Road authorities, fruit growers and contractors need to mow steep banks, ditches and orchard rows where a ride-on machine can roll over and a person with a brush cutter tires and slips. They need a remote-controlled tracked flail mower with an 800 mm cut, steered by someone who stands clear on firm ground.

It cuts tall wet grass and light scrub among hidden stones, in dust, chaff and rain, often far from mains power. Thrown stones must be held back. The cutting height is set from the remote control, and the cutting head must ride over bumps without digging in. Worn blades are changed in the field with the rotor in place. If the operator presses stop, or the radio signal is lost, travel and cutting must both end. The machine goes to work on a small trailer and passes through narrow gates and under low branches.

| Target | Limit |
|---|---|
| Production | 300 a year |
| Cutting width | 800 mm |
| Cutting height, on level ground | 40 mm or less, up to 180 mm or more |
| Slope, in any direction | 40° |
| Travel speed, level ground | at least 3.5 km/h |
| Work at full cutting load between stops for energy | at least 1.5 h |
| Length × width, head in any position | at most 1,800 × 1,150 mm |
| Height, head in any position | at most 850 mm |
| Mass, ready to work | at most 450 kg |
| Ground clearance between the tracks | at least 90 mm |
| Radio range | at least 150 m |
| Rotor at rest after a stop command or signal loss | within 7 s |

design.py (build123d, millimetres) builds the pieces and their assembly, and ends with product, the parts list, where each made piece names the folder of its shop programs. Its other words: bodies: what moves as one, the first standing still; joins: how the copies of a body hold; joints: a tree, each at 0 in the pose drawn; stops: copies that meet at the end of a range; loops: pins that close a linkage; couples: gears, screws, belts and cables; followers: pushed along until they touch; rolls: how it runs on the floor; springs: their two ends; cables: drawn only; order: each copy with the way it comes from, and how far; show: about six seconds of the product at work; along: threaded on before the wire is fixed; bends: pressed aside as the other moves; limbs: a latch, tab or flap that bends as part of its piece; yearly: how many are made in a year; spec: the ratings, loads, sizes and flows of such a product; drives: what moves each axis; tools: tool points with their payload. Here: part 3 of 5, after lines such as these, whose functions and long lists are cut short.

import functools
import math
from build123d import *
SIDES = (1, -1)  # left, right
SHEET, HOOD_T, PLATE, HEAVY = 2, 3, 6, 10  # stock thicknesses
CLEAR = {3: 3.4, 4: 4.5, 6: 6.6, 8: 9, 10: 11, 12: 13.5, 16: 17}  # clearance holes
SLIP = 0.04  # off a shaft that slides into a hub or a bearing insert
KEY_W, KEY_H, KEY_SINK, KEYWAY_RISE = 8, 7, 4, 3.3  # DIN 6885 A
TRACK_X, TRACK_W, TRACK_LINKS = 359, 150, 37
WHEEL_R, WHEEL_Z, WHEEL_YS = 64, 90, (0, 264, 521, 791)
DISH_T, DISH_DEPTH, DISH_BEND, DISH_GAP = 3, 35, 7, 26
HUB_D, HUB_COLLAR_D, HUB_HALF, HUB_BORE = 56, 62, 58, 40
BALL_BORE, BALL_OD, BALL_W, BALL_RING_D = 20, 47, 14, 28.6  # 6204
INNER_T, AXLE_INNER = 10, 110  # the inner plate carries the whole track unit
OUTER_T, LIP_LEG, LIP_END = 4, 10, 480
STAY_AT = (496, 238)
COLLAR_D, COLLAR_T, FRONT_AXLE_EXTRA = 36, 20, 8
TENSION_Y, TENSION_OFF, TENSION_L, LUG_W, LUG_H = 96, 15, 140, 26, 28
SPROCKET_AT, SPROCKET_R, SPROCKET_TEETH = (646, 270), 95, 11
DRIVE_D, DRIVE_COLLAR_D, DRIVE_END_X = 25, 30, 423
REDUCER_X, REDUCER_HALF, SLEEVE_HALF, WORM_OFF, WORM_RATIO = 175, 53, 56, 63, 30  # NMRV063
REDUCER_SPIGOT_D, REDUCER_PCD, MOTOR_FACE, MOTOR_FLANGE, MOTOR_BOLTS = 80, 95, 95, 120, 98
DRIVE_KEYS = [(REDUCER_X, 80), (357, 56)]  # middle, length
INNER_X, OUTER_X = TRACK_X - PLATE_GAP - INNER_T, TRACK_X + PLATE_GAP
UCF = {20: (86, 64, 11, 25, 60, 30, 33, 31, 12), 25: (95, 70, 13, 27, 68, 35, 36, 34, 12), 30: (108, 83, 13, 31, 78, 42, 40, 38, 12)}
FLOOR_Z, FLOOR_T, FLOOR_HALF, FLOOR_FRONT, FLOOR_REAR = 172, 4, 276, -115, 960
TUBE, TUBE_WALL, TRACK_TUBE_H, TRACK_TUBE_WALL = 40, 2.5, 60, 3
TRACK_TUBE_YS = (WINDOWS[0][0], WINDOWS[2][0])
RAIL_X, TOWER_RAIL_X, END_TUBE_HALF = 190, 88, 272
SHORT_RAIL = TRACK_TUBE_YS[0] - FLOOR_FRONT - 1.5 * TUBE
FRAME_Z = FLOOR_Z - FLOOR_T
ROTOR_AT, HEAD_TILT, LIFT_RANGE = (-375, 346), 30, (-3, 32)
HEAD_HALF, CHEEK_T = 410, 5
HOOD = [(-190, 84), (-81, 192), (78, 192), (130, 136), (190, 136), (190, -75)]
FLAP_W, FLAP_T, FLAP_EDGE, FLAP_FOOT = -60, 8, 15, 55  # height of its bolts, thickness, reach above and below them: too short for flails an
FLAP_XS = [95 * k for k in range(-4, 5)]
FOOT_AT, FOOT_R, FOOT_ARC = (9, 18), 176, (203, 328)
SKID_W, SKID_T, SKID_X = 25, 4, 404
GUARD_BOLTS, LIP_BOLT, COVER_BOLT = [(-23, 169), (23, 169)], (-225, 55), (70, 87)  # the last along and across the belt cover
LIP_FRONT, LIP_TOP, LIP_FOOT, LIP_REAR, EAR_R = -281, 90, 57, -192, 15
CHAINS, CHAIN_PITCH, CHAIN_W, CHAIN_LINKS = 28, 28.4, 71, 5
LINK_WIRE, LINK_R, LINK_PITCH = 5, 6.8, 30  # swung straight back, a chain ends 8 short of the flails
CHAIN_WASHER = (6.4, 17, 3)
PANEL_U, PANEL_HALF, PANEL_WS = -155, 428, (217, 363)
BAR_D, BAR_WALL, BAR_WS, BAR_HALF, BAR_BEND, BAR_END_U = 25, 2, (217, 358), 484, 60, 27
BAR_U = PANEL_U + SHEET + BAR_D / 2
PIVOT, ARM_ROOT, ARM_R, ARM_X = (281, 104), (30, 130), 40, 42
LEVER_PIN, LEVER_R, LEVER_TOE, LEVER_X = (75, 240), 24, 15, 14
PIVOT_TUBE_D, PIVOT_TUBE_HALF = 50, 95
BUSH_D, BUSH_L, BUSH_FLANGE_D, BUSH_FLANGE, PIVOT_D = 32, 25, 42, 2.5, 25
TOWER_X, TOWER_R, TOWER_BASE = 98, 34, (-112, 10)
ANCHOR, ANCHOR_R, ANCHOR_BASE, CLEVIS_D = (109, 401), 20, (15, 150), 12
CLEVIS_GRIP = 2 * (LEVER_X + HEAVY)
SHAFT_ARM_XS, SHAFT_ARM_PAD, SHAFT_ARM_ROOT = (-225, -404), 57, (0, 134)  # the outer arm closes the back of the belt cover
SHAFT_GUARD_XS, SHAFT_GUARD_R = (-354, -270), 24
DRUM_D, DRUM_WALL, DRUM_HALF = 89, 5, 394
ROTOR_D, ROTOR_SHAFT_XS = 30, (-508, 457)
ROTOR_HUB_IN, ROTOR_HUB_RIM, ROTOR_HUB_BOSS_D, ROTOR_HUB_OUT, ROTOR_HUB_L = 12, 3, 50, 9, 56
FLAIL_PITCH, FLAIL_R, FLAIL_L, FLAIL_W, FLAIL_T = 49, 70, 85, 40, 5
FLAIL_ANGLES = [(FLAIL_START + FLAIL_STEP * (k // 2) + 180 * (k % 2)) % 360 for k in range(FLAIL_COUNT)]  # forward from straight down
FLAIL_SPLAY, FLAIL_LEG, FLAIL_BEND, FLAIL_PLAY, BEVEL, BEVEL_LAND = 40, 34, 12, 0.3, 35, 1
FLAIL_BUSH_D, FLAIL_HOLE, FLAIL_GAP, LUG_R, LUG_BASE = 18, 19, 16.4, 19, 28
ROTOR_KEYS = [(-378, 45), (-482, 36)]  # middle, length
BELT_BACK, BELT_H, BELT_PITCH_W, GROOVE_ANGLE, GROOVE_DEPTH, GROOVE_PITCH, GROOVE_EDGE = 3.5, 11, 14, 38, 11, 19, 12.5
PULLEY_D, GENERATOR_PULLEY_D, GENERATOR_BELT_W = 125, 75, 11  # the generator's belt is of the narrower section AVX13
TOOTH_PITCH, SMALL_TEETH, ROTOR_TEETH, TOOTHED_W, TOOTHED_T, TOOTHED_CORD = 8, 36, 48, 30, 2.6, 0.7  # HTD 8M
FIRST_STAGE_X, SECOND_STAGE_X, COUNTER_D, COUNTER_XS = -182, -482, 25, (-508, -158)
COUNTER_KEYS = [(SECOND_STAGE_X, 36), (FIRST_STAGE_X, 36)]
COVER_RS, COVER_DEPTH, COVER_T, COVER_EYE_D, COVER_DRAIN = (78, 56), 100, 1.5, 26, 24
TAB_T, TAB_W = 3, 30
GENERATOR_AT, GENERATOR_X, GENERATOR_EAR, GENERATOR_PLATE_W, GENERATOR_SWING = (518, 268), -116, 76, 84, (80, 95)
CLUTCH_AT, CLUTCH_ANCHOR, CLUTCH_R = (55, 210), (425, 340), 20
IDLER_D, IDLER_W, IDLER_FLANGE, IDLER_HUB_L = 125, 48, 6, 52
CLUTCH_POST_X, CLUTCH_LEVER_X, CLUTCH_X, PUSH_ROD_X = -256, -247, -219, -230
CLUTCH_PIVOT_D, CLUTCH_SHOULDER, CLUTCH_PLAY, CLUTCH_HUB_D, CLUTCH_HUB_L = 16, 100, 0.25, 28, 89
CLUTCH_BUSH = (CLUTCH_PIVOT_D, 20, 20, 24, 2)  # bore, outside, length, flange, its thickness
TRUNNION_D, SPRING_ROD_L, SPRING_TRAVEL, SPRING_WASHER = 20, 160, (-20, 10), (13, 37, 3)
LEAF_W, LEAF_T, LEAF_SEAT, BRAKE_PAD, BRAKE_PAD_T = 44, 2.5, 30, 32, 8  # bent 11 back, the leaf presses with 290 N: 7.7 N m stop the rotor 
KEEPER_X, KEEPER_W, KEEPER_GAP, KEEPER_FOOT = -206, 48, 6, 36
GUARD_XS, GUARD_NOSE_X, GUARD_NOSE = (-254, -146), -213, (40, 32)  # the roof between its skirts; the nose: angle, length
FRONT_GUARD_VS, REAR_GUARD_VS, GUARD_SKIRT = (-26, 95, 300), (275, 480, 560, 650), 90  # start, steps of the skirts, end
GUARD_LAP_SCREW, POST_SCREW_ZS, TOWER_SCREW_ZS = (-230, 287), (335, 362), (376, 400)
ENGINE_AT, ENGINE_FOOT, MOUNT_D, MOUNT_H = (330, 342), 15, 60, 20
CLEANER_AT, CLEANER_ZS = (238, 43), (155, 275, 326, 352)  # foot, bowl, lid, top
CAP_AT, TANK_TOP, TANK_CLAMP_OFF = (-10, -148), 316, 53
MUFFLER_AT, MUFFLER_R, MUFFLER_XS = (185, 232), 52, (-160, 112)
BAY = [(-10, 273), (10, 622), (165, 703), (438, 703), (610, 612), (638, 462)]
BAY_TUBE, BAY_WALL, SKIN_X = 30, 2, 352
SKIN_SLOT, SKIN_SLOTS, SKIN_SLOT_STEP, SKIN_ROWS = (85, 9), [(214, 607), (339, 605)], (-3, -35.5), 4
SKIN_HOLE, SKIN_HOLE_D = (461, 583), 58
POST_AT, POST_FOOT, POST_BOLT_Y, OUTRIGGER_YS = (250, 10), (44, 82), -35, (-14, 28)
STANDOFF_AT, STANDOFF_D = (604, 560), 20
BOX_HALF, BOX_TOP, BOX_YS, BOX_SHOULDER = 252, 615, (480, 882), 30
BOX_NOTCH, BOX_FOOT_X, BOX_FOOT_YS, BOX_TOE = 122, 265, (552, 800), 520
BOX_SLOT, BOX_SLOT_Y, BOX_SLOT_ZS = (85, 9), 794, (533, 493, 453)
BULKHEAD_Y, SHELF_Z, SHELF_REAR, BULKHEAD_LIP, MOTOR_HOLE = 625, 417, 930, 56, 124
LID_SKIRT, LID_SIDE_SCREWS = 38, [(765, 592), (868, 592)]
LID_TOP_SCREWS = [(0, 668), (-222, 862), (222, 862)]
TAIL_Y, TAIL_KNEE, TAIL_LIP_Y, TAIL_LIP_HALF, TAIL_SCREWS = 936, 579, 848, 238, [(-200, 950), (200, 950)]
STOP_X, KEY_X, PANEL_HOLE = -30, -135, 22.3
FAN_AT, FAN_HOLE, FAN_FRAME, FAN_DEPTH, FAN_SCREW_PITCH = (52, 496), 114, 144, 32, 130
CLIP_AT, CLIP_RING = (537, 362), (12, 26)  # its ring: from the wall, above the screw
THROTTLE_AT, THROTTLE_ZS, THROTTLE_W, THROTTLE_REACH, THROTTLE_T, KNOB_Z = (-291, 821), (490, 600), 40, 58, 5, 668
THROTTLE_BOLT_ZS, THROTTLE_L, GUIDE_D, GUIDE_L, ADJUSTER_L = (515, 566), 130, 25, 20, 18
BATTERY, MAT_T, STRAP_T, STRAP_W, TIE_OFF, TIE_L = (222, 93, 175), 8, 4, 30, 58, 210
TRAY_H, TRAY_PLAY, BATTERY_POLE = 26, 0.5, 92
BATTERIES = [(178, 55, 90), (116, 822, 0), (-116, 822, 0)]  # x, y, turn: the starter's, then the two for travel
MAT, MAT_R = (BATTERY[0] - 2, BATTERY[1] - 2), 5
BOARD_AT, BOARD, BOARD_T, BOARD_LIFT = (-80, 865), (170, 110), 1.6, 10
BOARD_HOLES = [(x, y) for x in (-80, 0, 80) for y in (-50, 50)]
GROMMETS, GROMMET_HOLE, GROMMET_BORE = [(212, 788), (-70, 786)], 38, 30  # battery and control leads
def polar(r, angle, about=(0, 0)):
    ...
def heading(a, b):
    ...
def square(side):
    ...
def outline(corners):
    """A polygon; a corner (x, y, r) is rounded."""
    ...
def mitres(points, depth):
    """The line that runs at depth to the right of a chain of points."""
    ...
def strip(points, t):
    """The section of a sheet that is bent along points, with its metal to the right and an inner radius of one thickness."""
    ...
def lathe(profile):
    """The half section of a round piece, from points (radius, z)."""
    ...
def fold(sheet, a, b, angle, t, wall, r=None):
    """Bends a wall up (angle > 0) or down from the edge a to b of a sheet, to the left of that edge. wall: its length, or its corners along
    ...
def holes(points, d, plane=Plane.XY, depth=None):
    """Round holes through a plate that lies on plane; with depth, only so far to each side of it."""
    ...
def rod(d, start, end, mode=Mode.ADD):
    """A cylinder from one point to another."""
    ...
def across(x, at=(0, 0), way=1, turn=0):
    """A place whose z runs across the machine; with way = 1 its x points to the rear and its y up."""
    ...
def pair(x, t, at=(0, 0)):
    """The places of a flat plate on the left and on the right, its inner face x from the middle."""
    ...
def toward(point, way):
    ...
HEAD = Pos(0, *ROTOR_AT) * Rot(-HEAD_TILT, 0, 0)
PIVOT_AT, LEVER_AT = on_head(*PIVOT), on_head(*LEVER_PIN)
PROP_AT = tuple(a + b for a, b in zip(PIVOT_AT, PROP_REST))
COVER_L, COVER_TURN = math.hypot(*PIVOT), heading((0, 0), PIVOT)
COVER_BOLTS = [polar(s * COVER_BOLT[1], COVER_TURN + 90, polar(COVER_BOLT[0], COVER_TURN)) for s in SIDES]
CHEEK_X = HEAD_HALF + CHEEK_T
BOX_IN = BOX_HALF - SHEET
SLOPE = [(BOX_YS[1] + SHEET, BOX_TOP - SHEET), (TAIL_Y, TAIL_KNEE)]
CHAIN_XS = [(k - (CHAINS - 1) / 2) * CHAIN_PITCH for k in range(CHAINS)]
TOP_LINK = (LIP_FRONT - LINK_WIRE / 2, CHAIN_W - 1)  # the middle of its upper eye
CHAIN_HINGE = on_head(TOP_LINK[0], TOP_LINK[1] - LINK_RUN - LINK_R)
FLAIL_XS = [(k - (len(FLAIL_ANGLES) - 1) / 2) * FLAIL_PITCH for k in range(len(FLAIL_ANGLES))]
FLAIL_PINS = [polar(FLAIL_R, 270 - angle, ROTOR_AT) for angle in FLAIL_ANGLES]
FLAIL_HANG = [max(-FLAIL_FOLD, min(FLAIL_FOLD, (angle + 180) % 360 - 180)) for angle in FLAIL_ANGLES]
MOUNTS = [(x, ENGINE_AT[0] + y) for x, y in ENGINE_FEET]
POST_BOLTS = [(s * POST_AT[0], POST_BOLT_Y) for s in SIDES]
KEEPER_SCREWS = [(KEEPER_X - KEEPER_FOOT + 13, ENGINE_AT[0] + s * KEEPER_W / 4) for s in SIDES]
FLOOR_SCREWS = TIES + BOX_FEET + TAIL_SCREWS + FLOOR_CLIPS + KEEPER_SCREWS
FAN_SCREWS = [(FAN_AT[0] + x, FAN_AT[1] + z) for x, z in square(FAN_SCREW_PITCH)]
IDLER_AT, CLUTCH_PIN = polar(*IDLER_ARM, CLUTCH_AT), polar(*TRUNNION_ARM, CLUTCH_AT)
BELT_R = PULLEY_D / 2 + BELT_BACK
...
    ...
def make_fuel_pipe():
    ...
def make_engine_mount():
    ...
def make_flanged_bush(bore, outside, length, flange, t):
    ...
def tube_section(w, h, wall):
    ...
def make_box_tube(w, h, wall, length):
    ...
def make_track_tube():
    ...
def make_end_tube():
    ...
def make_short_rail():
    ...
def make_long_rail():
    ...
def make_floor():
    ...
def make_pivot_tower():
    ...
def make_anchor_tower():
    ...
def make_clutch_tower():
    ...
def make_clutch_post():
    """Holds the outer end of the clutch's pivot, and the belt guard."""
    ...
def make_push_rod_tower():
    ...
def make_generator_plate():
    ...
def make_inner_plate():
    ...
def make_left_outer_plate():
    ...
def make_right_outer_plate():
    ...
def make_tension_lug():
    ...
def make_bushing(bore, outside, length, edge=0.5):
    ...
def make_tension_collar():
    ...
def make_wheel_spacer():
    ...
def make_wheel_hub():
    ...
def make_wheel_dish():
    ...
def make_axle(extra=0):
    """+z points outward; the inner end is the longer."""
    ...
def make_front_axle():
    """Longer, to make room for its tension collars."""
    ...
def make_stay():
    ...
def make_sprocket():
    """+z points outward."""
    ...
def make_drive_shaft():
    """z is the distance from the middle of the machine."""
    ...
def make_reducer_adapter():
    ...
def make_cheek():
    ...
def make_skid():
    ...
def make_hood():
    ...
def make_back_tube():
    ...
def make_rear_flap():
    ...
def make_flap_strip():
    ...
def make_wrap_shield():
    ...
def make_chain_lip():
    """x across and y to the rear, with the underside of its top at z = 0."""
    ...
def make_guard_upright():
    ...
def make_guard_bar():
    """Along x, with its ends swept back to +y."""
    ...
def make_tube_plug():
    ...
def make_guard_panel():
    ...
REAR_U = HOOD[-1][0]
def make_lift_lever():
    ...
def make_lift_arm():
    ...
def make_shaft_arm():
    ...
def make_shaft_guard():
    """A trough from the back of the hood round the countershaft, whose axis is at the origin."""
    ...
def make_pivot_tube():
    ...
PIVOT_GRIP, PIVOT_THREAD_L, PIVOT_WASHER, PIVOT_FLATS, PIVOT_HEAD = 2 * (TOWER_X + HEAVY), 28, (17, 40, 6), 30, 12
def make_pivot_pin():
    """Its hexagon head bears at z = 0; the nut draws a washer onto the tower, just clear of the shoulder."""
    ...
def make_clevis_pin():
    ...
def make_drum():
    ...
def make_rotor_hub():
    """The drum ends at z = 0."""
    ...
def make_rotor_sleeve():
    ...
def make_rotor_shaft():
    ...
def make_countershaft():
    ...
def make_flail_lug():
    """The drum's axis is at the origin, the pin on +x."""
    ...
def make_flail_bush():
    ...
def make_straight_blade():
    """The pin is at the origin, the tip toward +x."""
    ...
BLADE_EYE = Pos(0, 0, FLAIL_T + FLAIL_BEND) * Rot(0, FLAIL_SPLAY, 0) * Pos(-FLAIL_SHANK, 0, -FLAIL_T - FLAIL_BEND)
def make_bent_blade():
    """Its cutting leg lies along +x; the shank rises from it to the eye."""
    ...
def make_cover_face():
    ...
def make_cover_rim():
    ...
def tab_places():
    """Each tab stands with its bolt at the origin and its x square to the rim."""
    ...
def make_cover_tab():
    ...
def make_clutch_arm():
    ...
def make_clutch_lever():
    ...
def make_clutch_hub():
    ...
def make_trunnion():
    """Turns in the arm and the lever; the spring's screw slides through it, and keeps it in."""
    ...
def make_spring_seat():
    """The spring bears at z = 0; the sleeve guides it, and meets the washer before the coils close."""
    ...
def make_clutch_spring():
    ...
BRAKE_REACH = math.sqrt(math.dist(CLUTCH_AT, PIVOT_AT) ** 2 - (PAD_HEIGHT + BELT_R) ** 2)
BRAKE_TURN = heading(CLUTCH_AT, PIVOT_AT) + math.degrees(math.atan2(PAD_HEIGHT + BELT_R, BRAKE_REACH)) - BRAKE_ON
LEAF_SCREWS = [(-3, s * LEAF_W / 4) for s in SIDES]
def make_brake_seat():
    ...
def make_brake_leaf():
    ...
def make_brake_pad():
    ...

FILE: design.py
def make_belt_keeper():
    """Its finger lies under the engine's pulley, so that slack belts bow out of the grooves."""
    top, tip = ENGINE_AT[1] - BELT_R - KEEPER_GAP, FIRST_STAGE_X + GROOVE_PITCH
    with BuildPart() as part:
        extrude(Plane.XZ * strip([(tip, top - HOOD_T), (KEEPER_X, top - HOOD_T), (KEEPER_X, FLOOR_Z), (KEEPER_X - KEEPER_FOOT, FLOOR_Z)], HOOD_T), KEEPER_W / 2, both=True)
        holes([(x, y - ENGINE_AT[0]) for x, y in KEEPER_SCREWS], CLEAR[6], Plane.XY.offset(FLOOR_Z))
    return part.part


# Guards of the first belt stage: x is the machine's, y is v, and the underside of the roof lies at z = 0

REAR_GUARD = Pos(0, *PIVOT_AT) * Rot(heading(PIVOT_AT, ENGINE_AT), 0, 0) * Pos(0, 0, BELT_R + KEEPER_GAP)
FRONT_GUARD = REAR_GUARD * Pos(0, 0, SHEET)
POST_SCREW_PLACES = [across(CLUTCH_POST_X - SHEET, (CLUTCH_AT[0], z), -1) for z in POST_SCREW_ZS]
TOWER_SCREW_PLACES = [across(PUSH_ROD_X - CLEVIS_GRIP / 2 - SHEET, (CLUTCH_ANCHOR[0], z), -1) for z in TOWER_SCREW_ZS]


def skirt_holes(guard, places):
    with Locations(*(guard.inverse() * place for place in places)):
        Cylinder(CLEAR[6] / 2, 3 * SHEET, mode=Mode.SUBTRACT)


def make_belt_guard():
    (outer, inner), (front, step, rear), deep = GUARD_XS, FRONT_GUARD_VS, 2 * BELT_R + KEEPER_GAP
    side, length = rear - step - 4, rear - front - 4
    with BuildPart() as part:
        extrude(outline([(GUARD_NOSE_X, front), (inner, front), (inner, rear), (outer, rear), (outer, step), (GUARD_NOSE_X, step, 4)]), SHEET)
        fold(Plane.XY, (inner - 2, front), (GUARD_NOSE_X, front), -GUARD_NOSE[0], SHEET, GUARD_NOSE[1])
        fold(Plane.XY, (outer, step + 4), (outer, rear), -90, SHEET, GUARD_SKIRT)
        fold(Plane.XY, (inner, rear), (inner, front + 4), -90, SHEET, [(0, 0), (length, 0), (length, 14), (length + 32, 40, 10), (length + 32, deep, 30), (side + 20, deep, 10), (side - 30, GUARD_SKIRT, 10), (0, GUARD_SKIRT, 4)])
        holes([GUARD_LAP_SCREW], CLEAR[6])
        skirt_holes(FRONT_GUARD, POST_SCREW_PLACES)
    return part.part


def make_pulley_guard():
    """Over the engine's pulley and the generator's belt; its front lies under the belt guard."""
    outer, inner, (front, step, wall, rear) = GUARD_XS[0] + SHEET, GUARD_XS[1], REAR_GUARD_VS
    shallow = 0.7 * GUARD_SKIRT
    with BuildPart() as part:
        extrude(outline([(outer, front), (inner, front), (inner, rear), (outer + 6, rear, 4), (outer + 6, wall + 4, 2), (outer, wall + 4)]), SHEET)
        fold(Plane.XY, (outer, front), (outer, wall), -90, SHEET, [(0, 0), (wall - front, 0), (wall - front, shallow, 4), (step - front, shallow, 4), (step - front, GUARD_SKIRT, 4), (0, GUARD_SKIRT, 4)])
        fold(Plane.XY, (inner, rear), (inner, step + 40), -90, SHEET, shallow - 4)
        holes([GUARD_LAP_SCREW], CLINCH_HOLE)
        skirt_holes(REAR_GUARD, TOWER_SCREW_PLACES)
    return part.part


# Engine bay


def make_skin():
    with BuildPart() as part:
        with BuildSketch():
            add(outline([(*p, 3) for p in BAY]))
            with Locations(*((y + k * SKIN_SLOT_STEP[0], z + k * SKIN_SLOT_STEP[1]) for y, z in SKIN_SLOTS for k in range(SKIN_ROWS))):
                SlotOverall(*SKIN_SLOT, mode=Mode.SUBTRACT)
        extrude(amount=SHEET)
        holes([SKIN_HOLE], SKIN_HOLE_D)
    return part.part


BAY_LINE, BAY_TURNS = mitres(BAY, BAY_TUBE / 2)
BAY_LEAN = 90 - heading(*BAY[:2])
BAY_LINE[0] = (BAY[0][0] + BAY_TUBE / 2 / math.cos(math.radians(BAY_LEAN)), BAY[0][1])


def bay_cuts(k):
    """Length on the axis, and the mitres at the start and the end, of the k-th tube of a side frame; the first stands on a level plate."""
    return math.dist(BAY_LINE[k], BAY_LINE[k + 1]), -BAY_LEAN if k == 0 else BAY_TURNS[k] / 2, -BAY_TURNS[k + 1] / 2


def make_bay_tube(k):
    """Along z, with +x toward the outside of the frame."""
    length, start, end = bay_cuts(k)
    with BuildPart() as part:
        extrude(Plane.XY.offset(-BAY_TUBE) * tube_section(BAY_TUBE, BAY_TUBE, BAY_WALL), length + 2 * BAY_TUBE)
        split(bisect_by=Plane((0, 0, 0), z_dir=(-math.tan(math.radians(start)), 0, 1)))
        split(bisect_by=Plane((0, 0, length), z_dir=(math.tan(math.radians(end)), 0, -1)))
    return part.part


def make_front_post():
    return make_bay_tube(0)


def make_front_rafter():
    return make_bay_tube(1)


def make_top_rail():
    return make_bay_tube(2)


def make_rear_rafter():
    return make_bay_tube(3)


def make_rear_post():
    return make_bay_tube(4)


def make_cross_bar():
    return make_box_tube(BAY_TUBE, BAY_TUBE, BAY_WALL, 2 * (SKIN_X - BAY_TUBE))


LEG_L = BAY[0][1] - FLOOR_Z - 2 * PLATE


def make_bay_leg():
    return make_box_tube(BAY_TUBE, BAY_TUBE, BAY_WALL, LEG_L)


def make_bay_foot():
    with BuildPart() as part:
        with BuildSketch():
            with Locations((0, OUTRIGGER_YS[1] - POST_FOOT[1] / 2 - POST_BOLT_Y)):
                RectangleRounded(*POST_FOOT, 6)
        extrude(amount=PLATE)
        holes([(0, 0)], CLEAR[10])
    return part.part


OUTRIGGER_XS = (POST_AT[0] - BAY_TUBE / 2 - 4, SKIN_X + SHEET)


def make_outrigger():
    with BuildPart() as part:
        with BuildSketch():
            RectangleRounded(OUTRIGGER_XS[1] - OUTRIGGER_XS[0], OUTRIGGER_YS[1] - OUTRIGGER_YS[0], 4)
        extrude(amount=PLATE)
    return part.part


STANDOFF_L, STANDOFF_TAP = SKIN_X - BAY_TUBE - BOX_HALF, 24


def make_bay_standoff():
    with BuildPart() as part:
        revolve(lathe([(0, STANDOFF_TAP), (4, STANDOFF_TAP), (4, 0), (STANDOFF_D / 2 - 0.5, 0), (STANDOFF_D / 2, 0.5), (STANDOFF_D / 2, STANDOFF_L), (0, STANDOFF_L)]), Axis.Z)
    return part.part


# Rear box


def box_wall(side):
    """Adds a side wall whose inner face lies at z = 0; its feet point outward."""
    (front, rear), foot, sheet = BOX_YS, FLOOR_Z + 2 * SHEET, Plane.XY.offset(min(0, side * SHEET))
    gap = (SPROCKET_AT[0] - BOX_NOTCH / 2, SPROCKET_AT[0] + BOX_NOTCH / 2)
    notch = [(y, SPROCKET_AT[1] + BOX_NOTCH / 2, BOX_NOTCH / 2) for y in gap]
    extrude(sheet * outline([(front, foot), (gap[0], foot), *notch, (gap[1], foot), (rear, foot), (rear, BOX_TOP), (front + BOX_SHOULDER, BOX_TOP, 5), (front, BOX_TOP - BOX_SHOULDER, 5)]), SHEET)
    for (a, b), y in zip(((gap[0], BOX_TOE), (rear, gap[1])), BOX_FOOT_YS):
        flange = fold(sheet, (a, foot), (b, foot), side * 90, SHEET, FLOOR_HALF - BOX_HALF - SHEET)
        holes([(a - y, BOX_FOOT_X - BOX_HALF - SHEET)], CLEAR[6], flange, SHEET)
    holes(LID_SIDE_SCREWS + [CLIP_AT], CLEAR[6])
    holes([STANDOFF_AT], CLEAR[8])


def make_left_wall():
    with BuildPart() as part:
        box_wall(1)
        with BuildSketch():
            with Locations(*((BOX_SLOT_Y, z) for z in BOX_SLOT_ZS)):
                SlotOverall(*BOX_SLOT)
        extrude(amount=SHEET, mode=Mode.SUBTRACT)
    return part.part


def make_right_wall():
    with BuildPart() as part:
        box_wall(-1)
        holes([(THROTTLE_AT[1], z) for z in THROTTLE_BOLT_ZS], CLEAR[6])
    return part.part


def make_shelf():
    """Shelf, bulkhead and the lip under the lid, in the machine's axes."""
    lip, under = BOX_TOP - SHEET, Plane.XY.offset(SHELF_Z)
    with BuildPart() as part:
        extrude(Plane.YZ * strip([(SHELF_REAR, SHELF_Z - SHEET), (BULKHEAD_Y, SHELF_Z - SHEET), (BULKHEAD_Y, lip), (BULKHEAD_Y + BULKHEAD_LIP, lip)], SHEET), BOX_IN, both=True)
        holes([(s * REDUCER_X, SPROCKET_AT[0] + WORM_OFF) for s in SIDES], MOTOR_HOLE, under)
        holes(UNIT_FEET, CLINCH[4][0], under)
        holes(BOARD_POSTS, STANDOFF_HOLE, under)
        holes(GROMMETS, GROMMET_HOLE, under)
        holes(LID_TOP_SCREWS[:1], CLINCH_HOLE, Plane.XY.offset(lip))
    return part.part


def make_lid():
    half, wide, front, rear = BOX_IN - 2 * SHEET, BOX_IN - 0.5, BULKHEAD_Y + BULKHEAD_LIP + 2, BOX_YS[1]
    with BuildPart() as part:
        extrude(outline([(-wide, BULKHEAD_Y, 3), (wide, BULKHEAD_Y, 3), (wide, front - 2), (half, front - 2), (half, rear), (-half, rear), (-half, front - 2), (-wide, front - 2)]), SHEET)
        for s in SIDES:
            a, b = (front, rear)[::-s]
            skirt = fold(Plane.XY, (s * half, a), (s * half, b), -90, SHEET, LID_SKIRT - 2 * SHEET)
            holes([(abs(y - a), BOX_TOP - 2 * SHEET - z) for y, z in LID_SIDE_SCREWS], CLINCH_HOLE, skirt, SHEET)
        holes(LID_TOP_SCREWS, CLEAR[6])
    return part.part


def on_slope(x):
    """A place on the sloping panel of the tail cover."""
    return Pos(x, *((a + b) / 2 for a, b in zip(*SLOPE))) * Rot(heading(*SLOPE), 0, 0)


def make_tail_cover():
    """In the machine's axes."""
    half, foot, reach = BOX_HALF - 2 * SHEET, FLOOR_Z + 2 * SHEET + 2, TAIL_Y - 2 * SHEET - BOX_YS[1] - 0.5
    back, height = Plane((0, TAIL_Y, 0), x_dir=(1, 0, 0), z_dir=(0, -1, 0)), TAIL_KNEE - foot - 4
    notch_end = [polar(off, heading(*SLOPE) + 90, polar(5, heading(*SLOPE), SLOPE[0])) for off in (-10, 10)]  # clears the skirts of the lid
    notch = outline([(TAIL_LIP_Y, notch_end[0][1]), *notch_end, (TAIL_LIP_Y, notch_end[1][1])])
    with BuildPart() as part:
        extrude(Plane.YZ * strip([(TAIL_LIP_Y, SLOPE[0][1]), *SLOPE, (TAIL_Y, FLOOR_Z + SHEET), (FLOOR_REAR, FLOOR_Z + SHEET)], SHEET), half, both=True)
        for s in SIDES:
            extrude(Plane.YZ.offset(s * TAIL_LIP_HALF) * notch, BOX_HALF - TAIL_LIP_HALF, dir=(s, 0, 0), mode=Mode.SUBTRACT)
            a, b = (foot, foot + height)[::-s]
            cheek = [(0, 0), (height, 0), (height + reach * math.tan(math.radians(-heading(*SLOPE))) + 4, reach), (0, reach)]
            fold(back, (s * half, a), (s * half, b), 90, SHEET, [(z if s < 0 else height - z, y) for z, y in cheek])
        for x in PANEL_XS:
            holes([(0, 0)], PANEL_HOLE, Plane(on_slope(x)), SHEET + 1)
        holes(LID_TOP_SCREWS[1:], CLINCH_HOLE, Plane.XY.offset(BOX_TOP), 2 * SHEET)
        holes(TAIL_SCREWS, CLEAR[6], Plane.XY.offset(FLOOR_Z), SHEET)
        holes(FAN_SCREWS, CLINCH[4][0], back, SHEET)
        with BuildSketch(back):
            with Locations(FAN_AT):
                RectangleRounded(FAN_HOLE, FAN_HOLE, 6)
        extrude(amount=SHEET, mode=Mode.SUBTRACT)
    return part.part


def make_throttle_bracket():
    """Its back lies on the wall at x = 0."""
    reach = THROTTLE_AT[0] + BOX_HALF
    with BuildPart() as part:
        extrude(Plane.XZ * strip([(-THROTTLE_REACH, THROTTLE_ZS[1]), (0, THROTTLE_ZS[1]), (0, THROTTLE_ZS[0]), (-THROTTLE_REACH, THROTTLE_ZS[0])], THROTTLE_T), THROTTLE_W / 2, both=True)
        holes([(reach, 0)], CLEAR[12], Plane.XY.offset(THROTTLE_ZS[1]))
        holes([(reach, 0)], 6, Plane.XY.offset(THROTTLE_ZS[0]))
        holes([(0, z) for z in THROTTLE_BOLT_ZS], CLEAR[6], Plane.YZ)
    return part.part


def make_throttle_guide():
    """The nut of the throttle screw, with a cross hole for its friction screw."""
    with BuildPart() as part:
        add(make_bushing(12, GUIDE_D, GUIDE_L))
        rod(6, (0, 0, GUIDE_L / 2), (-GUIDE_D, 0, GUIDE_L / 2), Mode.SUBTRACT)
    return part.part


def make_battery_tray():
    x, y = (size / 2 + TRAY_PLAY - SHEET for size in BATTERY[:2])
    corners = [(-x, -y), (-x, y), (x, y), (x, -y)]
    with BuildPart() as part:
        extrude(outline(corners), SHEET)
        for a, b in zip(corners, corners[1:] + corners[:1]):
            fold(Plane.XY, polar(2, heading(a, b), a), polar(-2, heading(a, b), b), 90, SHEET, TRAY_H - 2 * SHEET)
    return part.part


def make_battery_mat():
    with BuildPart() as part:
        with BuildSketch():
            RectangleRounded(*MAT, MAT_R)
        extrude(amount=MAT_T)
    return part.part


def make_battery_strap():
    with BuildPart() as part:
        with BuildSketch():
            RectangleRounded(STRAP_W, 2 * TIE_OFF + 18, 5)
        extrude(amount=STRAP_T)
        holes([(0, s * TIE_OFF) for s in SIDES], CLEAR[6])
    return part.part


def make_relay_board():
    with BuildPart() as part:
        with BuildSketch():
            Rectangle(*BOARD)
        extrude(amount=BOARD_T)
        holes(BOARD_HOLES, 3.2)
    return part.part


# Where the pieces sit

LEFT, RIGHT, UP, DOWN, FRONT, BACK = (1, 0, 0), (-1, 0, 0), (0, 0, 1), (0, 0, -1), (0, -1, 0), (0, 1, 0)
ENGINE = Pos(0, *ENGINE_AT)
COVER = HEAD * across(-CHEEK_X - COVER_DEPTH, turn=COVER_TURN)
ROTOR = across(0, ROTOR_AT)
WHEELS = [Pos(s * TRACK_X, y, WHEEL_Z) for s in SIDES for y in WHEEL_YS]
MOTORS = [Pos(s * REDUCER_X, SPROCKET_AT[0] + WORM_OFF, SPROCKET_AT[1] + MOTOR_FACE) for s in SIDES]
PLATE_FACES = [(s, x, way) for s in SIDES for x, way in ((OUTER_X + OUTER_T, 1), (INNER_X, -1))]  # side, distance from the middle, outward or inward
NUT_SEATS = [across(s * (x + way * COLLAR_T * (at == (WHEEL_YS[0], WHEEL_Z))), at, s * way) for s, x, way in PLATE_FACES for at in [(y, WHEEL_Z) for y in WHEEL_YS] + [STAY_AT]]
TENSION_XS = [s * (x + way * TENSION_OFF) for s, x, way in PLATE_FACES]
FLAILS = [across(x, pin, turn=270 - angle + hang) for x, pin, angle, hang in zip(FLAIL_XS, FLAIL_PINS, FLAIL_ANGLES, FLAIL_HANG)]
FLAIL_ENDS = [across(x + s * (FLAIL_GAP / 2 + PLATE), pin, s) for x, pin in zip(FLAIL_XS, FLAIL_PINS) for s in (-math.copysign(1, x), math.copysign(1, x))]  # head, nut: every bolt draws out toward the middle
FLANGES = {20: [across(s * OUTER_X, SPROCKET_AT, -s, 45) for s in SIDES],
           25: [HEAD * across(SHAFT_ARM_XS[0], PIVOT, -1), HEAD * across(SHAFT_ARM_XS[1] + HEAVY, PIVOT)],
           30: [HEAD * across(CHEEK_X, way=1), HEAD * across(-CHEEK_X, way=-1, turn=180)]}
INSERTS = {20: [across(s * OUTER_X, SPROCKET_AT, -s, 45 * s) for s in SIDES], 25: FLANGES[25], 30: FLANGES[30]}
ENGINE_PULLEY_X = FIRST_STAGE_X + GROOVE_PITCH / 2
GENERATOR_BELT_X = ENGINE_PULLEY_X + GROOVE_PITCH
PULLEYS = [(across(ENGINE_PULLEY_X, ENGINE_AT), groove_zs(3)[-1], DRIVE_D), (across(FIRST_STAGE_X, PIVOT_AT), groove_zs(2)[-1], COUNTER_D),
           (across(SECOND_STAGE_X, PIVOT_AT), 0, COUNTER_D), (across(SECOND_STAGE_X, ROTOR_AT), 0, ROTOR_D)]  # place, its set screw, bore
CLUTCH_TOWER_X = CLUTCH_POST_X - CLUTCH_PLAY + CLUTCH_SHOULDER
CLUTCH_HUB_X = (CLUTCH_POST_X + PLATE + CLUTCH_TOWER_X) / 2
BRAKE = Location(Plane((FIRST_STAGE_X, *CLUTCH_AT), x_dir=(0, *polar(1, BRAKE_TURN)), z_dir=(0, *polar(1, BRAKE_TURN - 90)))) * Pos(0, 0, CLUTCH_HUB_D / 2)
LEAF = BRAKE * Pos(0, 0, HEAVY)
COVER_TAB_X = -CHEEK_X - WELD_NUT[1] - TAB_T  # the cover's nuts are welded outside the side plate, clear of the flails
FAN = Location(Plane((FAN_AT[0], TAIL_Y, FAN_AT[1]), x_dir=LEFT, z_dir=BACK))
REAR_WALL = HEAD * Location(Plane((0, REAR_U, FLAP_W), x_dir=RIGHT, z_dir=BACK))
ENGINE_SCREWS = [Pos(x, MUFFLER_AT[0], MUFFLER_AT[1] + MUFFLER_R + 12) for x in (MUFFLER_XS[0] + 30, MUFFLER_XS[1] - 30)] + [across(124, (10, 290))]
THROTTLE_LOOP = [(-305, 560, 594), (-305, 365, 668), (-305, 275, 655), (-305, 268, 520)]
TIE_SHARES = [(0.45, 0.7), (0.35,), (0.5,)]  # how far along each run of the loop
CABLE_TIES = [[toward(Vector(a) + (Vector(b) - Vector(a)) * share, Vector(b) - Vector(a)) for share in shares] for a, b, shares in zip(THROTTLE_LOOP, THROTTLE_LOOP[1:], TIE_SHARES)]
BATTERY_PLACES = [Location((x, y, FLOOR_Z), (0, 0, turn)) for x, y, turn in BATTERIES]
STRAP_Z = FLOOR_Z + SHEET + MAT_T + BATTERY[2]
PANEL_UNITS = [on_slope(x) for x in PANEL_XS]
GUIDE = Pos(*THROTTLE_AT, THROTTLE_ZS[1] - THROTTLE_T - GUIDE_L)
ADJUSTER_Z = THROTTLE_ZS[0] + THROTTLE_T - 1 - ADJUSTER_L
RAILS = [(s * RAIL_X, y, way) for y, way in zip(TRACK_TUBE_YS, (-1, 1)) for s in SIDES] + [(x, TRACK_TUBE_YS[0], -1) for x in (0, TOWER_RAIL_X, -TOWER_RAIL_X)]  # the last three lie under the towers of the lift
TUBE_FEET = [(BAY_LINE[k], heading(BAY_LINE[k], BAY_LINE[k + 1])) for k in range(len(BAY) - 1)]


def actuator(x, anchor, pin):
    return Location(Plane((x, *anchor), x_dir=LEFT, z_dir=(0, pin[0] - anchor[0], pin[1] - anchor[1])))


def bay_tubes(k):
    (y, z), way = TUBE_FEET[k]
    return [Location(Plane((s * (SKIN_X - BAY_TUBE / 2), y, z), x_dir=(0, *polar(1, way + 90)), z_dir=(0, *polar(1, way)))) for s in SIDES]


def copies(places, piece):
    return [place * piece for place in places]


def keys_in(shaft, d, keys):
    return [shaft * Pos(d / 2 - KEY_SINK - SLIP / 2, 0, middle) for middle, _ in keys]


def set_screw_in(place, z, bore, length=6):
    return place * toward((-(bore - SLIP) / 2 - length, 0, z), RIGHT)


LIFT_PLACE, PUSH_ROD_PLACE = actuator(0, ANCHOR, LEVER_AT), actuator(PUSH_ROD_X, CLUTCH_ANCHOR, CLUTCH_PIN)
CLEVISES = [(0, ANCHOR, 1), (0, LEVER_AT, 1), (PUSH_ROD_X, CLUTCH_ANCHOR, -1)]  # middle, place, the side of the head

if __name__ == "__main__":
    bolt6, bolt8, bolt10 = (functools.partial(make_flange_bolt, d) for d in (6, 8, 10))
    nut10, lock_nut6, lock_nut10, lock_nut12, grub = make_nut(10), make_nut(6, True), make_nut(10, True), make_nut(12, True), make_set_screw(6)
    assembly = Compound(children=[
        # Chassis
        Pos(0, 0, FRAME_Z) * make_floor(),  # Floor-1
        *copies([across(0, (y, FRAME_Z - TRACK_TUBE_H / 2)) for y in TRACK_TUBE_YS], make_track_tube()),  # Track tube
        *copies([across(0, (y, FRAME_Z - TUBE / 2)) for y in (FLOOR_FRONT + TUBE / 2, TRACK_TUBE_YS[1] + TUBE + SHORT_RAIL)], make_end_tube()),  # End tube
        *copies([toward((x, y + way * (TUBE + SHORT_RAIL) / 2, FRAME_Z - TUBE / 2), BACK) for x, y, way in RAILS], make_short_rail()),  # Short rail
        *copies([toward((s * RAIL_X, sum(TRACK_TUBE_YS) / 2, FRAME_Z - TUBE / 2), BACK) for s in SIDES], make_long_rail()),  # Long rail
        *copies(pair(INNER_X, INNER_T), make_inner_plate()),  # Inner track plate
        *copies(pair(TOWER_X, HEAVY, PIVOT_AT), make_pivot_tower()),  # Pivot tower
        *copies(pair(LEVER_X, HEAVY, ANCHOR), make_anchor_tower()),  # Anchor tower
        across(CLUTCH_TOWER_X, CLUTCH_AT) * make_clutch_tower(),  # Clutch tower-1
        across(CLUTCH_POST_X, CLUTCH_AT) * make_clutch_post(),  # Clutch post-1
        *copies([Pos(PUSH_ROD_X) * place for place in pair(LEVER_X, HEAVY, CLUTCH_ANCHOR)], make_push_rod_tower()),  # Push rod tower
        across(GENERATOR_X - PLATE, GENERATOR_AT) * make_generator_plate(),  # Generator plate-1
        *copies([toward((*at, FRAME_Z), DOWN) for at in FLOOR_SCREWS], make_flange_weld_nut(6)),  # Floor nut
        *copies([toward((*at, FRAME_Z), DOWN) for at in POST_BOLTS], make_flange_weld_nut(10)),  # Bay foot nut
        # Track units
        across(OUTER_X) * make_left_outer_plate(),  # Left track plate-1
        across(-OUTER_X) * make_right_outer_plate(),  # Right track plate-1
        *copies([Location(Plane((s * x, TENSION_Y + HEAVY / 2, WHEEL_Z), x_dir=(s * way, 0, 0), z_dir=FRONT)) for s, x, way in PLATE_FACES], make_tension_lug()),  # Tension lug
        *copies([across(s * x, (WHEEL_YS[0], WHEEL_Z), s * way) for s, x, way in PLATE_FACES], make_tension_collar()),  # Tension collar
        *copies([toward((x, WHEEL_YS[0] + COLLAR_D / 2, WHEEL_Z), FRONT) for x in TENSION_XS], make_stud(10, TENSION_L)),  # Tension screw

        *copies([toward((x, TENSION_Y + s * HEAVY / 2, WHEEL_Z), (0, s, 0)) for x in TENSION_XS for s in SIDES], nut10),  # Tension nut
        *copies([wheel * across(0) for wheel in WHEELS], make_wheel_hub()),  # Wheel hub
        *copies([wheel * across(s * DISH_GAP, way=s) for wheel in WHEELS for s in SIDES], make_wheel_dish()),  # Wheel dish
        *copies([wheel * across(s * (HUB_HALF - BALL_W), way=s) for wheel in WHEELS for s in SIDES], make_ball_outer()),  # Wheel bearing outer
        *copies([wheel * across(s * (HUB_HALF - BALL_W), way=s) for wheel in WHEELS for s in SIDES], make_ring(BALL_BORE, BALL_RING_D, BALL_W)),  # Wheel bearing inner
        *copies([wheel * across(s * HUB_HALF, way=s) for wheel in WHEELS for s in SIDES], make_wheel_spacer()),  # Wheel spacer
        *copies([wheel * across(0, way=math.copysign(1, wheel.position.X)) for wheel in WHEELS if wheel.position.Y], make_axle()),  # Axle
        *copies([across(s * TRACK_X, (WHEEL_YS[0], WHEEL_Z), s) for s in SIDES], make_front_axle()),  # Front axle
        *copies([across(s * TRACK_X, STAY_AT) for s in SIDES], make_stay()),  # Stay
        *copies([seat for k, seat in enumerate(NUT_SEATS) if k % 5], make_ring(*HEX[16][5])),  # Axle washer
        *copies([seat * Pos(0, 0, HEX[16][5][2] * (k % 5 > 0)) for k, seat in enumerate(NUT_SEATS)], make_nut(16, True)),  # Axle nut
        *copies([across(s * TRACK_X) for s in SIDES], make_track()),  # Track
        *copies([across(s * TRACK_X, SPROCKET_AT, s) for s in SIDES], make_sprocket()),  # Sprocket
        *copies([across(0, SPROCKET_AT, s) for s in SIDES], make_drive_shaft()),  # Drive shaft
        *copies([keys_in(across(0, SPROCKET_AT, s), DRIVE_D + SLIP, DRIVE_KEYS)[0] for s in SIDES], make_key(DRIVE_KEYS[0][1])),  # Reducer key
        *copies([keys_in(across(0, SPROCKET_AT, s), DRIVE_D + SLIP, DRIVE_KEYS)[1] for s in SIDES], make_key(DRIVE_KEYS[1][1])),  # Sprocket key
        *copies([across(s * (REDUCER_X - SLEEVE_HALF), SPROCKET_AT, -s) for s in SIDES], make_ring(8.4, 36, 3)),  # Shaft washer
        *copies([across(s * (REDUCER_X - SLEEVE_HALF - 3), SPROCKET_AT, -s) for s in SIDES], bolt8(20)),  # Shaft bolt
        *copies(FLANGES[20], make_flange_housing(20)),  # Sprocket bearing
        *copies(INSERTS[20], make_flange_insert(20)),  # Sprocket bearing insert
        *copies([across(s * (OUTER_X + OUTER_T), at, s) for s in SIDES for at in PEAK_BOLTS], bolt10(30)),  # Peak bolt
        *copies([across(s * (OUTER_X - UCF[20][2]), at, -s) for s in SIDES for at in PEAK_BOLTS], lock_nut10),  # Peak nut
        *copies([across(s * (REDUCER_X + REDUCER_HALF), SPROCKET_AT, s) for s in SIDES], make_reducer_adapter()),  # Reducer adapter
        *copies([across(s * (INNER_X + INNER_T), SPROCKET_AT, s) * Pos(*at) for s in SIDES for at in REDUCER_BOLTS], bolt8(75)),  # Reducer bolt
        *copies([across(s * REDUCER_X, SPROCKET_AT) for s in SIDES], make_gear_case()),  # Gear case
        *copies([across(s * REDUCER_X, SPROCKET_AT) for s in SIDES], make_worm_wheel()),  # Worm wheel
        *copies(MOTORS, make_worm()),  # Worm
        *copies(MOTORS, make_motor_stator()),  # Motor stator
        *copies(MOTORS, make_motor_rotor()),  # Motor rotor
        *copies(MOTORS, make_motor_brake()),  # Motor brake
        *copies([place * Pos(*at, 10) for place in MOTORS for at in square(MOTOR_BOLTS)], bolt6(20)),  # Motor bolt
        # Engine and belts
        *copies([Pos(x, y, FLOOR_Z) for x, y in MOUNTS], make_engine_mount()),  # Engine mount
        *copies([toward((x, y, FRAME_Z), DOWN) for x, y in MOUNTS], make_ring(*HEX[10][5])),  # Mount washer
        *copies([toward((x, y, z), way) for z, way in ((FRAME_Z - HEX[10][5][2], DOWN), (FLOOR_Z + MOUNT_H + ENGINE_FOOT, UP)) for x, y in MOUNTS], lock_nut10),  # Mount nut
        ENGINE * make_engine_block(),  # Engine block-1
        across(0, ENGINE_AT) * make_crankshaft(),  # Crankshaft-1
        ENGINE * make_fan_shroud(),  # Fan shroud-1
        ENGINE * make_fuel_tank(),  # Fuel tank-1
        ENGINE * Pos(*CAP_AT, TANK_TOP) * make_tank_cap(),  # Tank cap-1
        *copies([ENGINE * Pos(*CAP_AT, TANK_TOP) * Pos(s * TANK_CLAMP_OFF) for s in SIDES], make_tank_clamp()),  # Tank clamp
        ENGINE * make_air_cleaner(),  # Air cleaner-1
        ENGINE * Pos(*CLEANER_AT) * make_dust_bowl(),  # Dust bowl-1
        ENGINE * Pos(*CLEANER_AT) * make_cleaner_lid(),  # Cleaner lid-1
        ENGINE * Pos(*CLEANER_AT, CLEANER_ZS[3]) * Rot(0, 0, 30) * make_wing_nut(),  # Wing nut-1
        ENGINE * make_muffler(),  # Muffler-1
        ENGINE * make_heat_shield(),  # Heat shield-1
        *copies([ENGINE * place for place in ENGINE_SCREWS], make_engine_screw()),  # Engine screw
        ENGINE * make_starter(),  # Starter-1
        ENGINE * make_stop_solenoid(),  # Stop solenoid-1
        ENGINE * make_speed_knob(),  # Speed knob-1
        ENGINE * make_decompressor(),  # Decompression lever-1
        ENGINE * make_fuel_pipe(),  # Injector pipe-1
        keys_in(across(0, ENGINE_AT), DRIVE_D + SLIP, [(ENGINE_PULLEY_X - 0.5, 45)])[0] * make_key(45),  # Engine key-1
        PULLEYS[0][0] * make_pulley([BELT_PITCH_W, BELT_PITCH_W, GENERATOR_BELT_W], DRIVE_D),  # Engine pulley-1
        PULLEYS[1][0] * make_pulley([BELT_PITCH_W, BELT_PITCH_W], COUNTER_D),  # Countershaft pulley-1
        PULLEYS[2][0] * make_toothed_pulley(SMALL_TEETH, COUNTER_D, True),  # Small pulley-1
        PULLEYS[3][0] * make_toothed_pulley(ROTOR_TEETH, ROTOR_D, False),  # Rotor pulley-1
        *copies([set_screw_in(*seat, 20) for seat in PULLEYS], make_set_screw(20)),  # Pulley screw
        *copies([across(FIRST_STAGE_X + z) for z in groove_zs(2)], make_belt([(*PIVOT_AT, PULLEY_D / 2), (*IDLER_AT, -IDLER_D / 2 - BELT_BACK), (*ENGINE_AT, PULLEY_D / 2)], BELT_PITCH_W)),  # Clutch belt
        across(SECOND_STAGE_X) * make_toothed_belt(),  # Rotor belt-1
        across(GENERATOR_BELT_X) * make_belt([(*ENGINE_AT, PULLEY_D / 2), (*GENERATOR_AT, GENERATOR_PULLEY_D / 2)], GENERATOR_BELT_W),  # Generator belt-1
        across(GENERATOR_X, GENERATOR_AT) * make_generator_case(),  # Generator-1
        across(GENERATOR_X, GENERATOR_AT) * make_generator_rotor(),  # Generator rotor-1
        *copies([across(GENERATOR_X - PLATE, (GENERATOR_AT[0], GENERATOR_AT[1] + s * GENERATOR_EAR), -1) for s in SIDES], bolt10(20)),  # Generator bolt
        across(CLUTCH_X, CLUTCH_AT) * make_clutch_arm(),  # Clutch arm-1
        across(CLUTCH_LEVER_X, CLUTCH_AT) * make_clutch_lever(),  # Clutch lever-1
        across(CLUTCH_HUB_X, CLUTCH_AT) * make_clutch_hub(),  # Clutch hub-1
        *copies([across(CLUTCH_HUB_X + s * CLUTCH_HUB_L / 2, CLUTCH_AT, s) for s in SIDES], make_flanged_bush(*CLUTCH_BUSH)),  # Clutch bush
        across(CLUTCH_POST_X - CLUTCH_PLAY, CLUTCH_AT, -1) * make_clutch_pivot(),  # Clutch pivot-1
        BRAKE * make_brake_seat(),  # Brake seat-1
        LEAF * make_brake_leaf(),  # Brake leaf-1
        LEAF * Pos(BRAKE_REACH, 0, LEAF_T) * make_brake_pad(),  # Brake pad-1
        *copies([LEAF * Pos(*at, LEAF_T) for at in LEAF_SCREWS], bolt6(12)),  # Leaf screw
        across(CLUTCH_X + HEAVY, IDLER_AT) * make_idler_hub(),  # Idler hub-1
        across(CLUTCH_X + HEAVY, IDLER_AT) * make_idler_rim(),  # Idler rim-1
        across(CLUTCH_X + HEAVY + IDLER_HUB_L, IDLER_AT) * bolt10(65),  # Idler bolt-1
        PUSH_ROD_PLACE * make_actuator_case(*CLUTCH_ROD),  # Push rod case-1
        PUSH_ROD_PLACE * make_push_rod(),  # Push rod-1
        PUSH_ROD_PLACE * Pos(0, 0, SPRING_HEAD_Z) * make_socket_screw(12, SPRING_ROD_L),  # Push rod screw-1
        PUSH_ROD_PLACE * Pos(0, 0, CLUTCH_ROD[0]) * make_nut(12),  # Push rod nut-1
        PUSH_ROD_PLACE * Pos(0, 0, SPRING_ZS[0] - SPRING_WASHER[2]) * make_ring(*SPRING_WASHER),  # Clutch washer-1
        PUSH_ROD_PLACE * Pos(0, 0, SPRING_ZS[0]) * make_clutch_spring(),  # Clutch spring-1
        PUSH_ROD_PLACE * Pos(0, 0, SPRING_ZS[1]) * make_spring_seat(),  # Spring seat-1
        across(CLUTCH_LEVER_X, CLUTCH_PIN, turn=heading(CLUTCH_PIN, CLUTCH_ANCHOR)) * make_trunnion(),  # Trunnion-1
        Pos(0, ENGINE_AT[0]) * make_belt_keeper(),  # Belt keeper-1
        *copies([Pos(*at, FLOOR_Z + HOOD_T) for at in KEEPER_SCREWS], bolt6(16)),  # Keeper screw
        FRONT_GUARD * make_belt_guard(),  # Belt guard-1
        REAR_GUARD * make_pulley_guard(),  # Pulley guard-1
        *copies(POST_SCREW_PLACES + TOWER_SCREW_PLACES + [FRONT_GUARD * Pos(*GUARD_LAP_SCREW, SHEET)], bolt6(8)),  # Guard screw
        # Head
        *copies([HEAD * place for place in pair(HEAD_HALF, CHEEK_T)], make_cheek()),  # Head side plate
        *copies([HEAD * place for place in pair(SKID_X, SKID_W, FOOT_AT)], make_skid()),  # Skid
        HEAD * across(0) * make_hood(),  # Hood-1
        REAR_WALL * make_rear_flap(),  # Rear flap-1
        REAR_WALL * Pos(0, 0, FLAP_T) * make_flap_strip(),  # Flap strip-1
        *copies([REAR_WALL * toward((x, 0, -HOOD_T), DOWN) for x in FLAP_XS], bolt6(25)),  # Flap bolt
        *copies([REAR_WALL * Pos(x, 0, FLAP_T + HOOD_T) for x in FLAP_XS], lock_nut6),  # Flap nut
        HEAD * across(0, (REAR_U - HOOD_T - TUBE / 2, HOOD[4][1] - HOOD_T - TUBE / 2)) * make_back_tube(),  # Back tube-1
        *copies([HEAD * place for place in pair(LEVER_X, HEAVY)], make_lift_lever()),  # Lift lever
        *copies([HEAD * place for place in pair(ARM_X, HEAVY)], make_lift_arm()),  # Lift arm
        *copies([HEAD * across(x) for x in SHAFT_ARM_XS], make_shaft_arm()),  # Shaft arm
        HEAD * across(SHAFT_GUARD_XS[0], PIVOT) * make_shaft_guard(),  # Shaft guard-1
        across(0, PIVOT_AT) * make_pivot_tube(),  # Pivot tube-1
        *copies([across(s * PIVOT_TUBE_HALF, PIVOT_AT, s) for s in SIDES], make_flanged_bush(PIVOT_D, BUSH_D, BUSH_L, BUSH_FLANGE_D, BUSH_FLANGE)),  # Pivot bush
        *copies([across(PIVOT_GRIP / 2, at) for at in (PIVOT_AT, PROP_AT)], make_pivot_pin()),  # Pivot pin
        *copies([across(-PIVOT_GRIP / 2, at, -1) for at in (PIVOT_AT, PROP_AT)], make_ring(*PIVOT_WASHER)),  # Pivot washer
        *copies([across(-PIVOT_GRIP / 2 - PIVOT_WASHER[2], at, -1) for at in (PIVOT_AT, PROP_AT)], make_nut(16, True)),  # Pivot nut
        LIFT_PLACE * make_actuator_case(*LIFT_ROD),  # Lift actuator-1
        LIFT_PLACE * make_lift_rod(),  # Lift rod-1
        *copies([across(x + s * CLEVIS_GRIP / 2, at, s) for x, at, s in CLEVISES], make_clevis_pin()),  # Clevis pin
        *copies([across(x - s * (CLEVIS_GRIP / 2 + 0.32), at, -s) for x, at, s in CLEVISES], make_e_clip()),  # Clevis clip
        across(0, PIVOT_AT) * make_countershaft(),  # Countershaft-1
        *copies(keys_in(across(0, PIVOT_AT), COUNTER_D + SLIP, COUNTER_KEYS) + keys_in(ROTOR, ROTOR_D + SLIP, ROTOR_KEYS[1:]), make_key(COUNTER_KEYS[0][1])),  # Pulley key
        *copies(FLANGES[25], make_flange_housing(25)),  # Countershaft bearing
        *copies(INSERTS[25], make_flange_insert(25)),  # Countershaft bearing insert
        *copies([place * toward((*at, -HEAVY), DOWN) for place in FLANGES[25] for at in square(UCF[25][1])], bolt10(40)),  # Shaft arm bolt
        *copies([place * Pos(*at, UCF[25][2]) for place in FLANGES[25] for at in square(UCF[25][1])], lock_nut10),  # Shaft arm nut
        *copies([HEAD * place for place in pair(HEAD_HALF - SHEET, SHEET)], make_wrap_shield()),  # Wrap shield
        *copies(FLANGES[30], make_flange_housing(30)),  # Rotor bearing
        *copies(INSERTS[30], make_flange_insert(30)),  # Rotor bearing insert
        *copies([place * toward((*at, -CHEEK_T - SHEET), DOWN) for place in FLANGES[30] for at in square(UCF[30][1])], make_bolt(10, 35)),  # Rotor bearing bolt
        *copies([place * Pos(*at, UCF[30][2]) for place in FLANGES[30] for at in square(UCF[30][1])], lock_nut10),  # Rotor bearing nut
        *copies([set_screw_in(place, UCF[bore][6] - 4.5, bore) for bore in UCF for place in INSERTS[bore]], grub),  # Insert screw
        ROTOR * make_drum(),  # Drum-1
        *copies([across(s * DRUM_HALF, ROTOR_AT, s) for s in SIDES], make_rotor_hub()),  # Rotor hub
        *copies([across(s * (DRUM_HALF + ROTOR_HUB_OUT), ROTOR_AT, s) for s in SIDES], make_rotor_sleeve()),  # Rotor sleeve
        ROTOR * make_rotor_shaft(),  # Rotor shaft-1
        keys_in(ROTOR, ROTOR_D + SLIP, ROTOR_KEYS)[0] * make_key(ROTOR_KEYS[0][1]),  # Rotor key-1
        *copies([Pos(x) * place for x, angle in zip(FLAIL_XS, FLAIL_ANGLES) for place in (across(z, ROTOR_AT, turn=270 - angle) for z in (FLAIL_GAP / 2, -FLAIL_GAP / 2 - PLATE))], make_flail_lug()),  # Flail lug
        *copies([flail * Pos(0, 0, -FLAIL_GAP / 2) for flail in FLAILS], make_flail_bush()),  # Flail bush
        *copies([flail * Pos(0, 0, -FLAIL_T / 2) for flail in FLAILS], make_straight_blade()),  # Straight blade
        *copies([flail * Rot(turn, 0, 0) * Pos(0, 0, FLAIL_T / 2 + FLAIL_PLAY) * BLADE_EYE.inverse() for flail in FLAILS for turn in (0, 180)], make_bent_blade()),  # Bent blade
        *copies(FLAIL_ENDS[::2], make_bolt(12, 45)),  # Flail bolt
        *copies(FLAIL_ENDS[1::2], lock_nut12),  # Flail nut
        COVER * make_cover_face(),  # Belt cover face-1
        COVER * Pos(0, 0, COVER_T) * make_cover_rim(),  # Belt cover rim-1
        *copies([HEAD * across(COVER_TAB_X, bolt, turn=normal) for bolt, normal in tab_places()], make_cover_tab()),  # Cover tab
        *copies([HEAD * across(COVER_TAB_X, at, -1) for at in COVER_BOLTS] + [HEAD * across(s * (CHEEK_X + HOOD_T), LIP_BOLT, s) for s in SIDES], bolt10(16)),  # Head bolt
        *copies([HEAD * across(s * (CHEEK_X + PLATE), at, s) for s in SIDES for at in GUARD_BOLTS], bolt10(20)),  # Guard bolt
        *copies([HEAD * across(-CHEEK_X, at, -1) for at in COVER_BOLTS] + [HEAD * across(s * HEAD_HALF, at, -s) for at in [LIP_BOLT] + GUARD_BOLTS for s in SIDES], make_weld_nut(10, *WELD_NUT)),  # Weld nut
        HEAD * Pos(0, 0, LIP_TOP - HOOD_T) * make_chain_lip(),  # Chain lip-1
        *copies([HEAD * Pos(x, *TOP_LINK) for x in CHAIN_XS], make_top_link()),  # Top link
        *copies([Pos(x, *CHAIN_HINGE) for x in CHAIN_XS], make_chain()),  # Chain
        *copies([HEAD * toward((x, LIP_FRONT - LINK_WIRE, CHAIN_W), FRONT) for x in CHAIN_XS], make_ring(*CHAIN_WASHER)),  # Chain washer
        *copies([HEAD * toward((x, LIP_FRONT - LINK_WIRE - CHAIN_WASHER[2], CHAIN_W), FRONT) for x in CHAIN_XS], make_bolt(6, 20)),  # Chain screw
        *copies([HEAD * toward((x, LIP_FRONT + HOOD_T, CHAIN_W), BACK) for x in CHAIN_XS], lock_nut6),  # Chain nut
        *copies([HEAD * place for place in pair(CHEEK_X, PLATE)], make_guard_upright()),  # Guard upright
        *copies([HEAD * Pos(0, BAR_U, w) for w in BAR_WS], make_guard_bar()),  # Guard bar
        *copies([HEAD * toward((s * BAR_HALF, BAR_END_U, w), BACK) for w in BAR_WS for s in SIDES], make_tube_plug()),  # Tube plug
        HEAD * Location(Plane.XZ.offset(-PANEL_U - SHEET)) * Pos(0, sum(PANEL_WS) / 2) * make_guard_panel(),  # Guard panel-1
        # Engine bay
        *copies(pair(SKIN_X, SHEET), make_skin()),  # Side panel
        *copies(bay_tubes(0), make_front_post()),  # Front post
        *copies(bay_tubes(1), make_front_rafter()),  # Front rafter
        *copies(bay_tubes(2), make_top_rail()),  # Top rail
        *copies(bay_tubes(3), make_rear_rafter()),  # Rear rafter
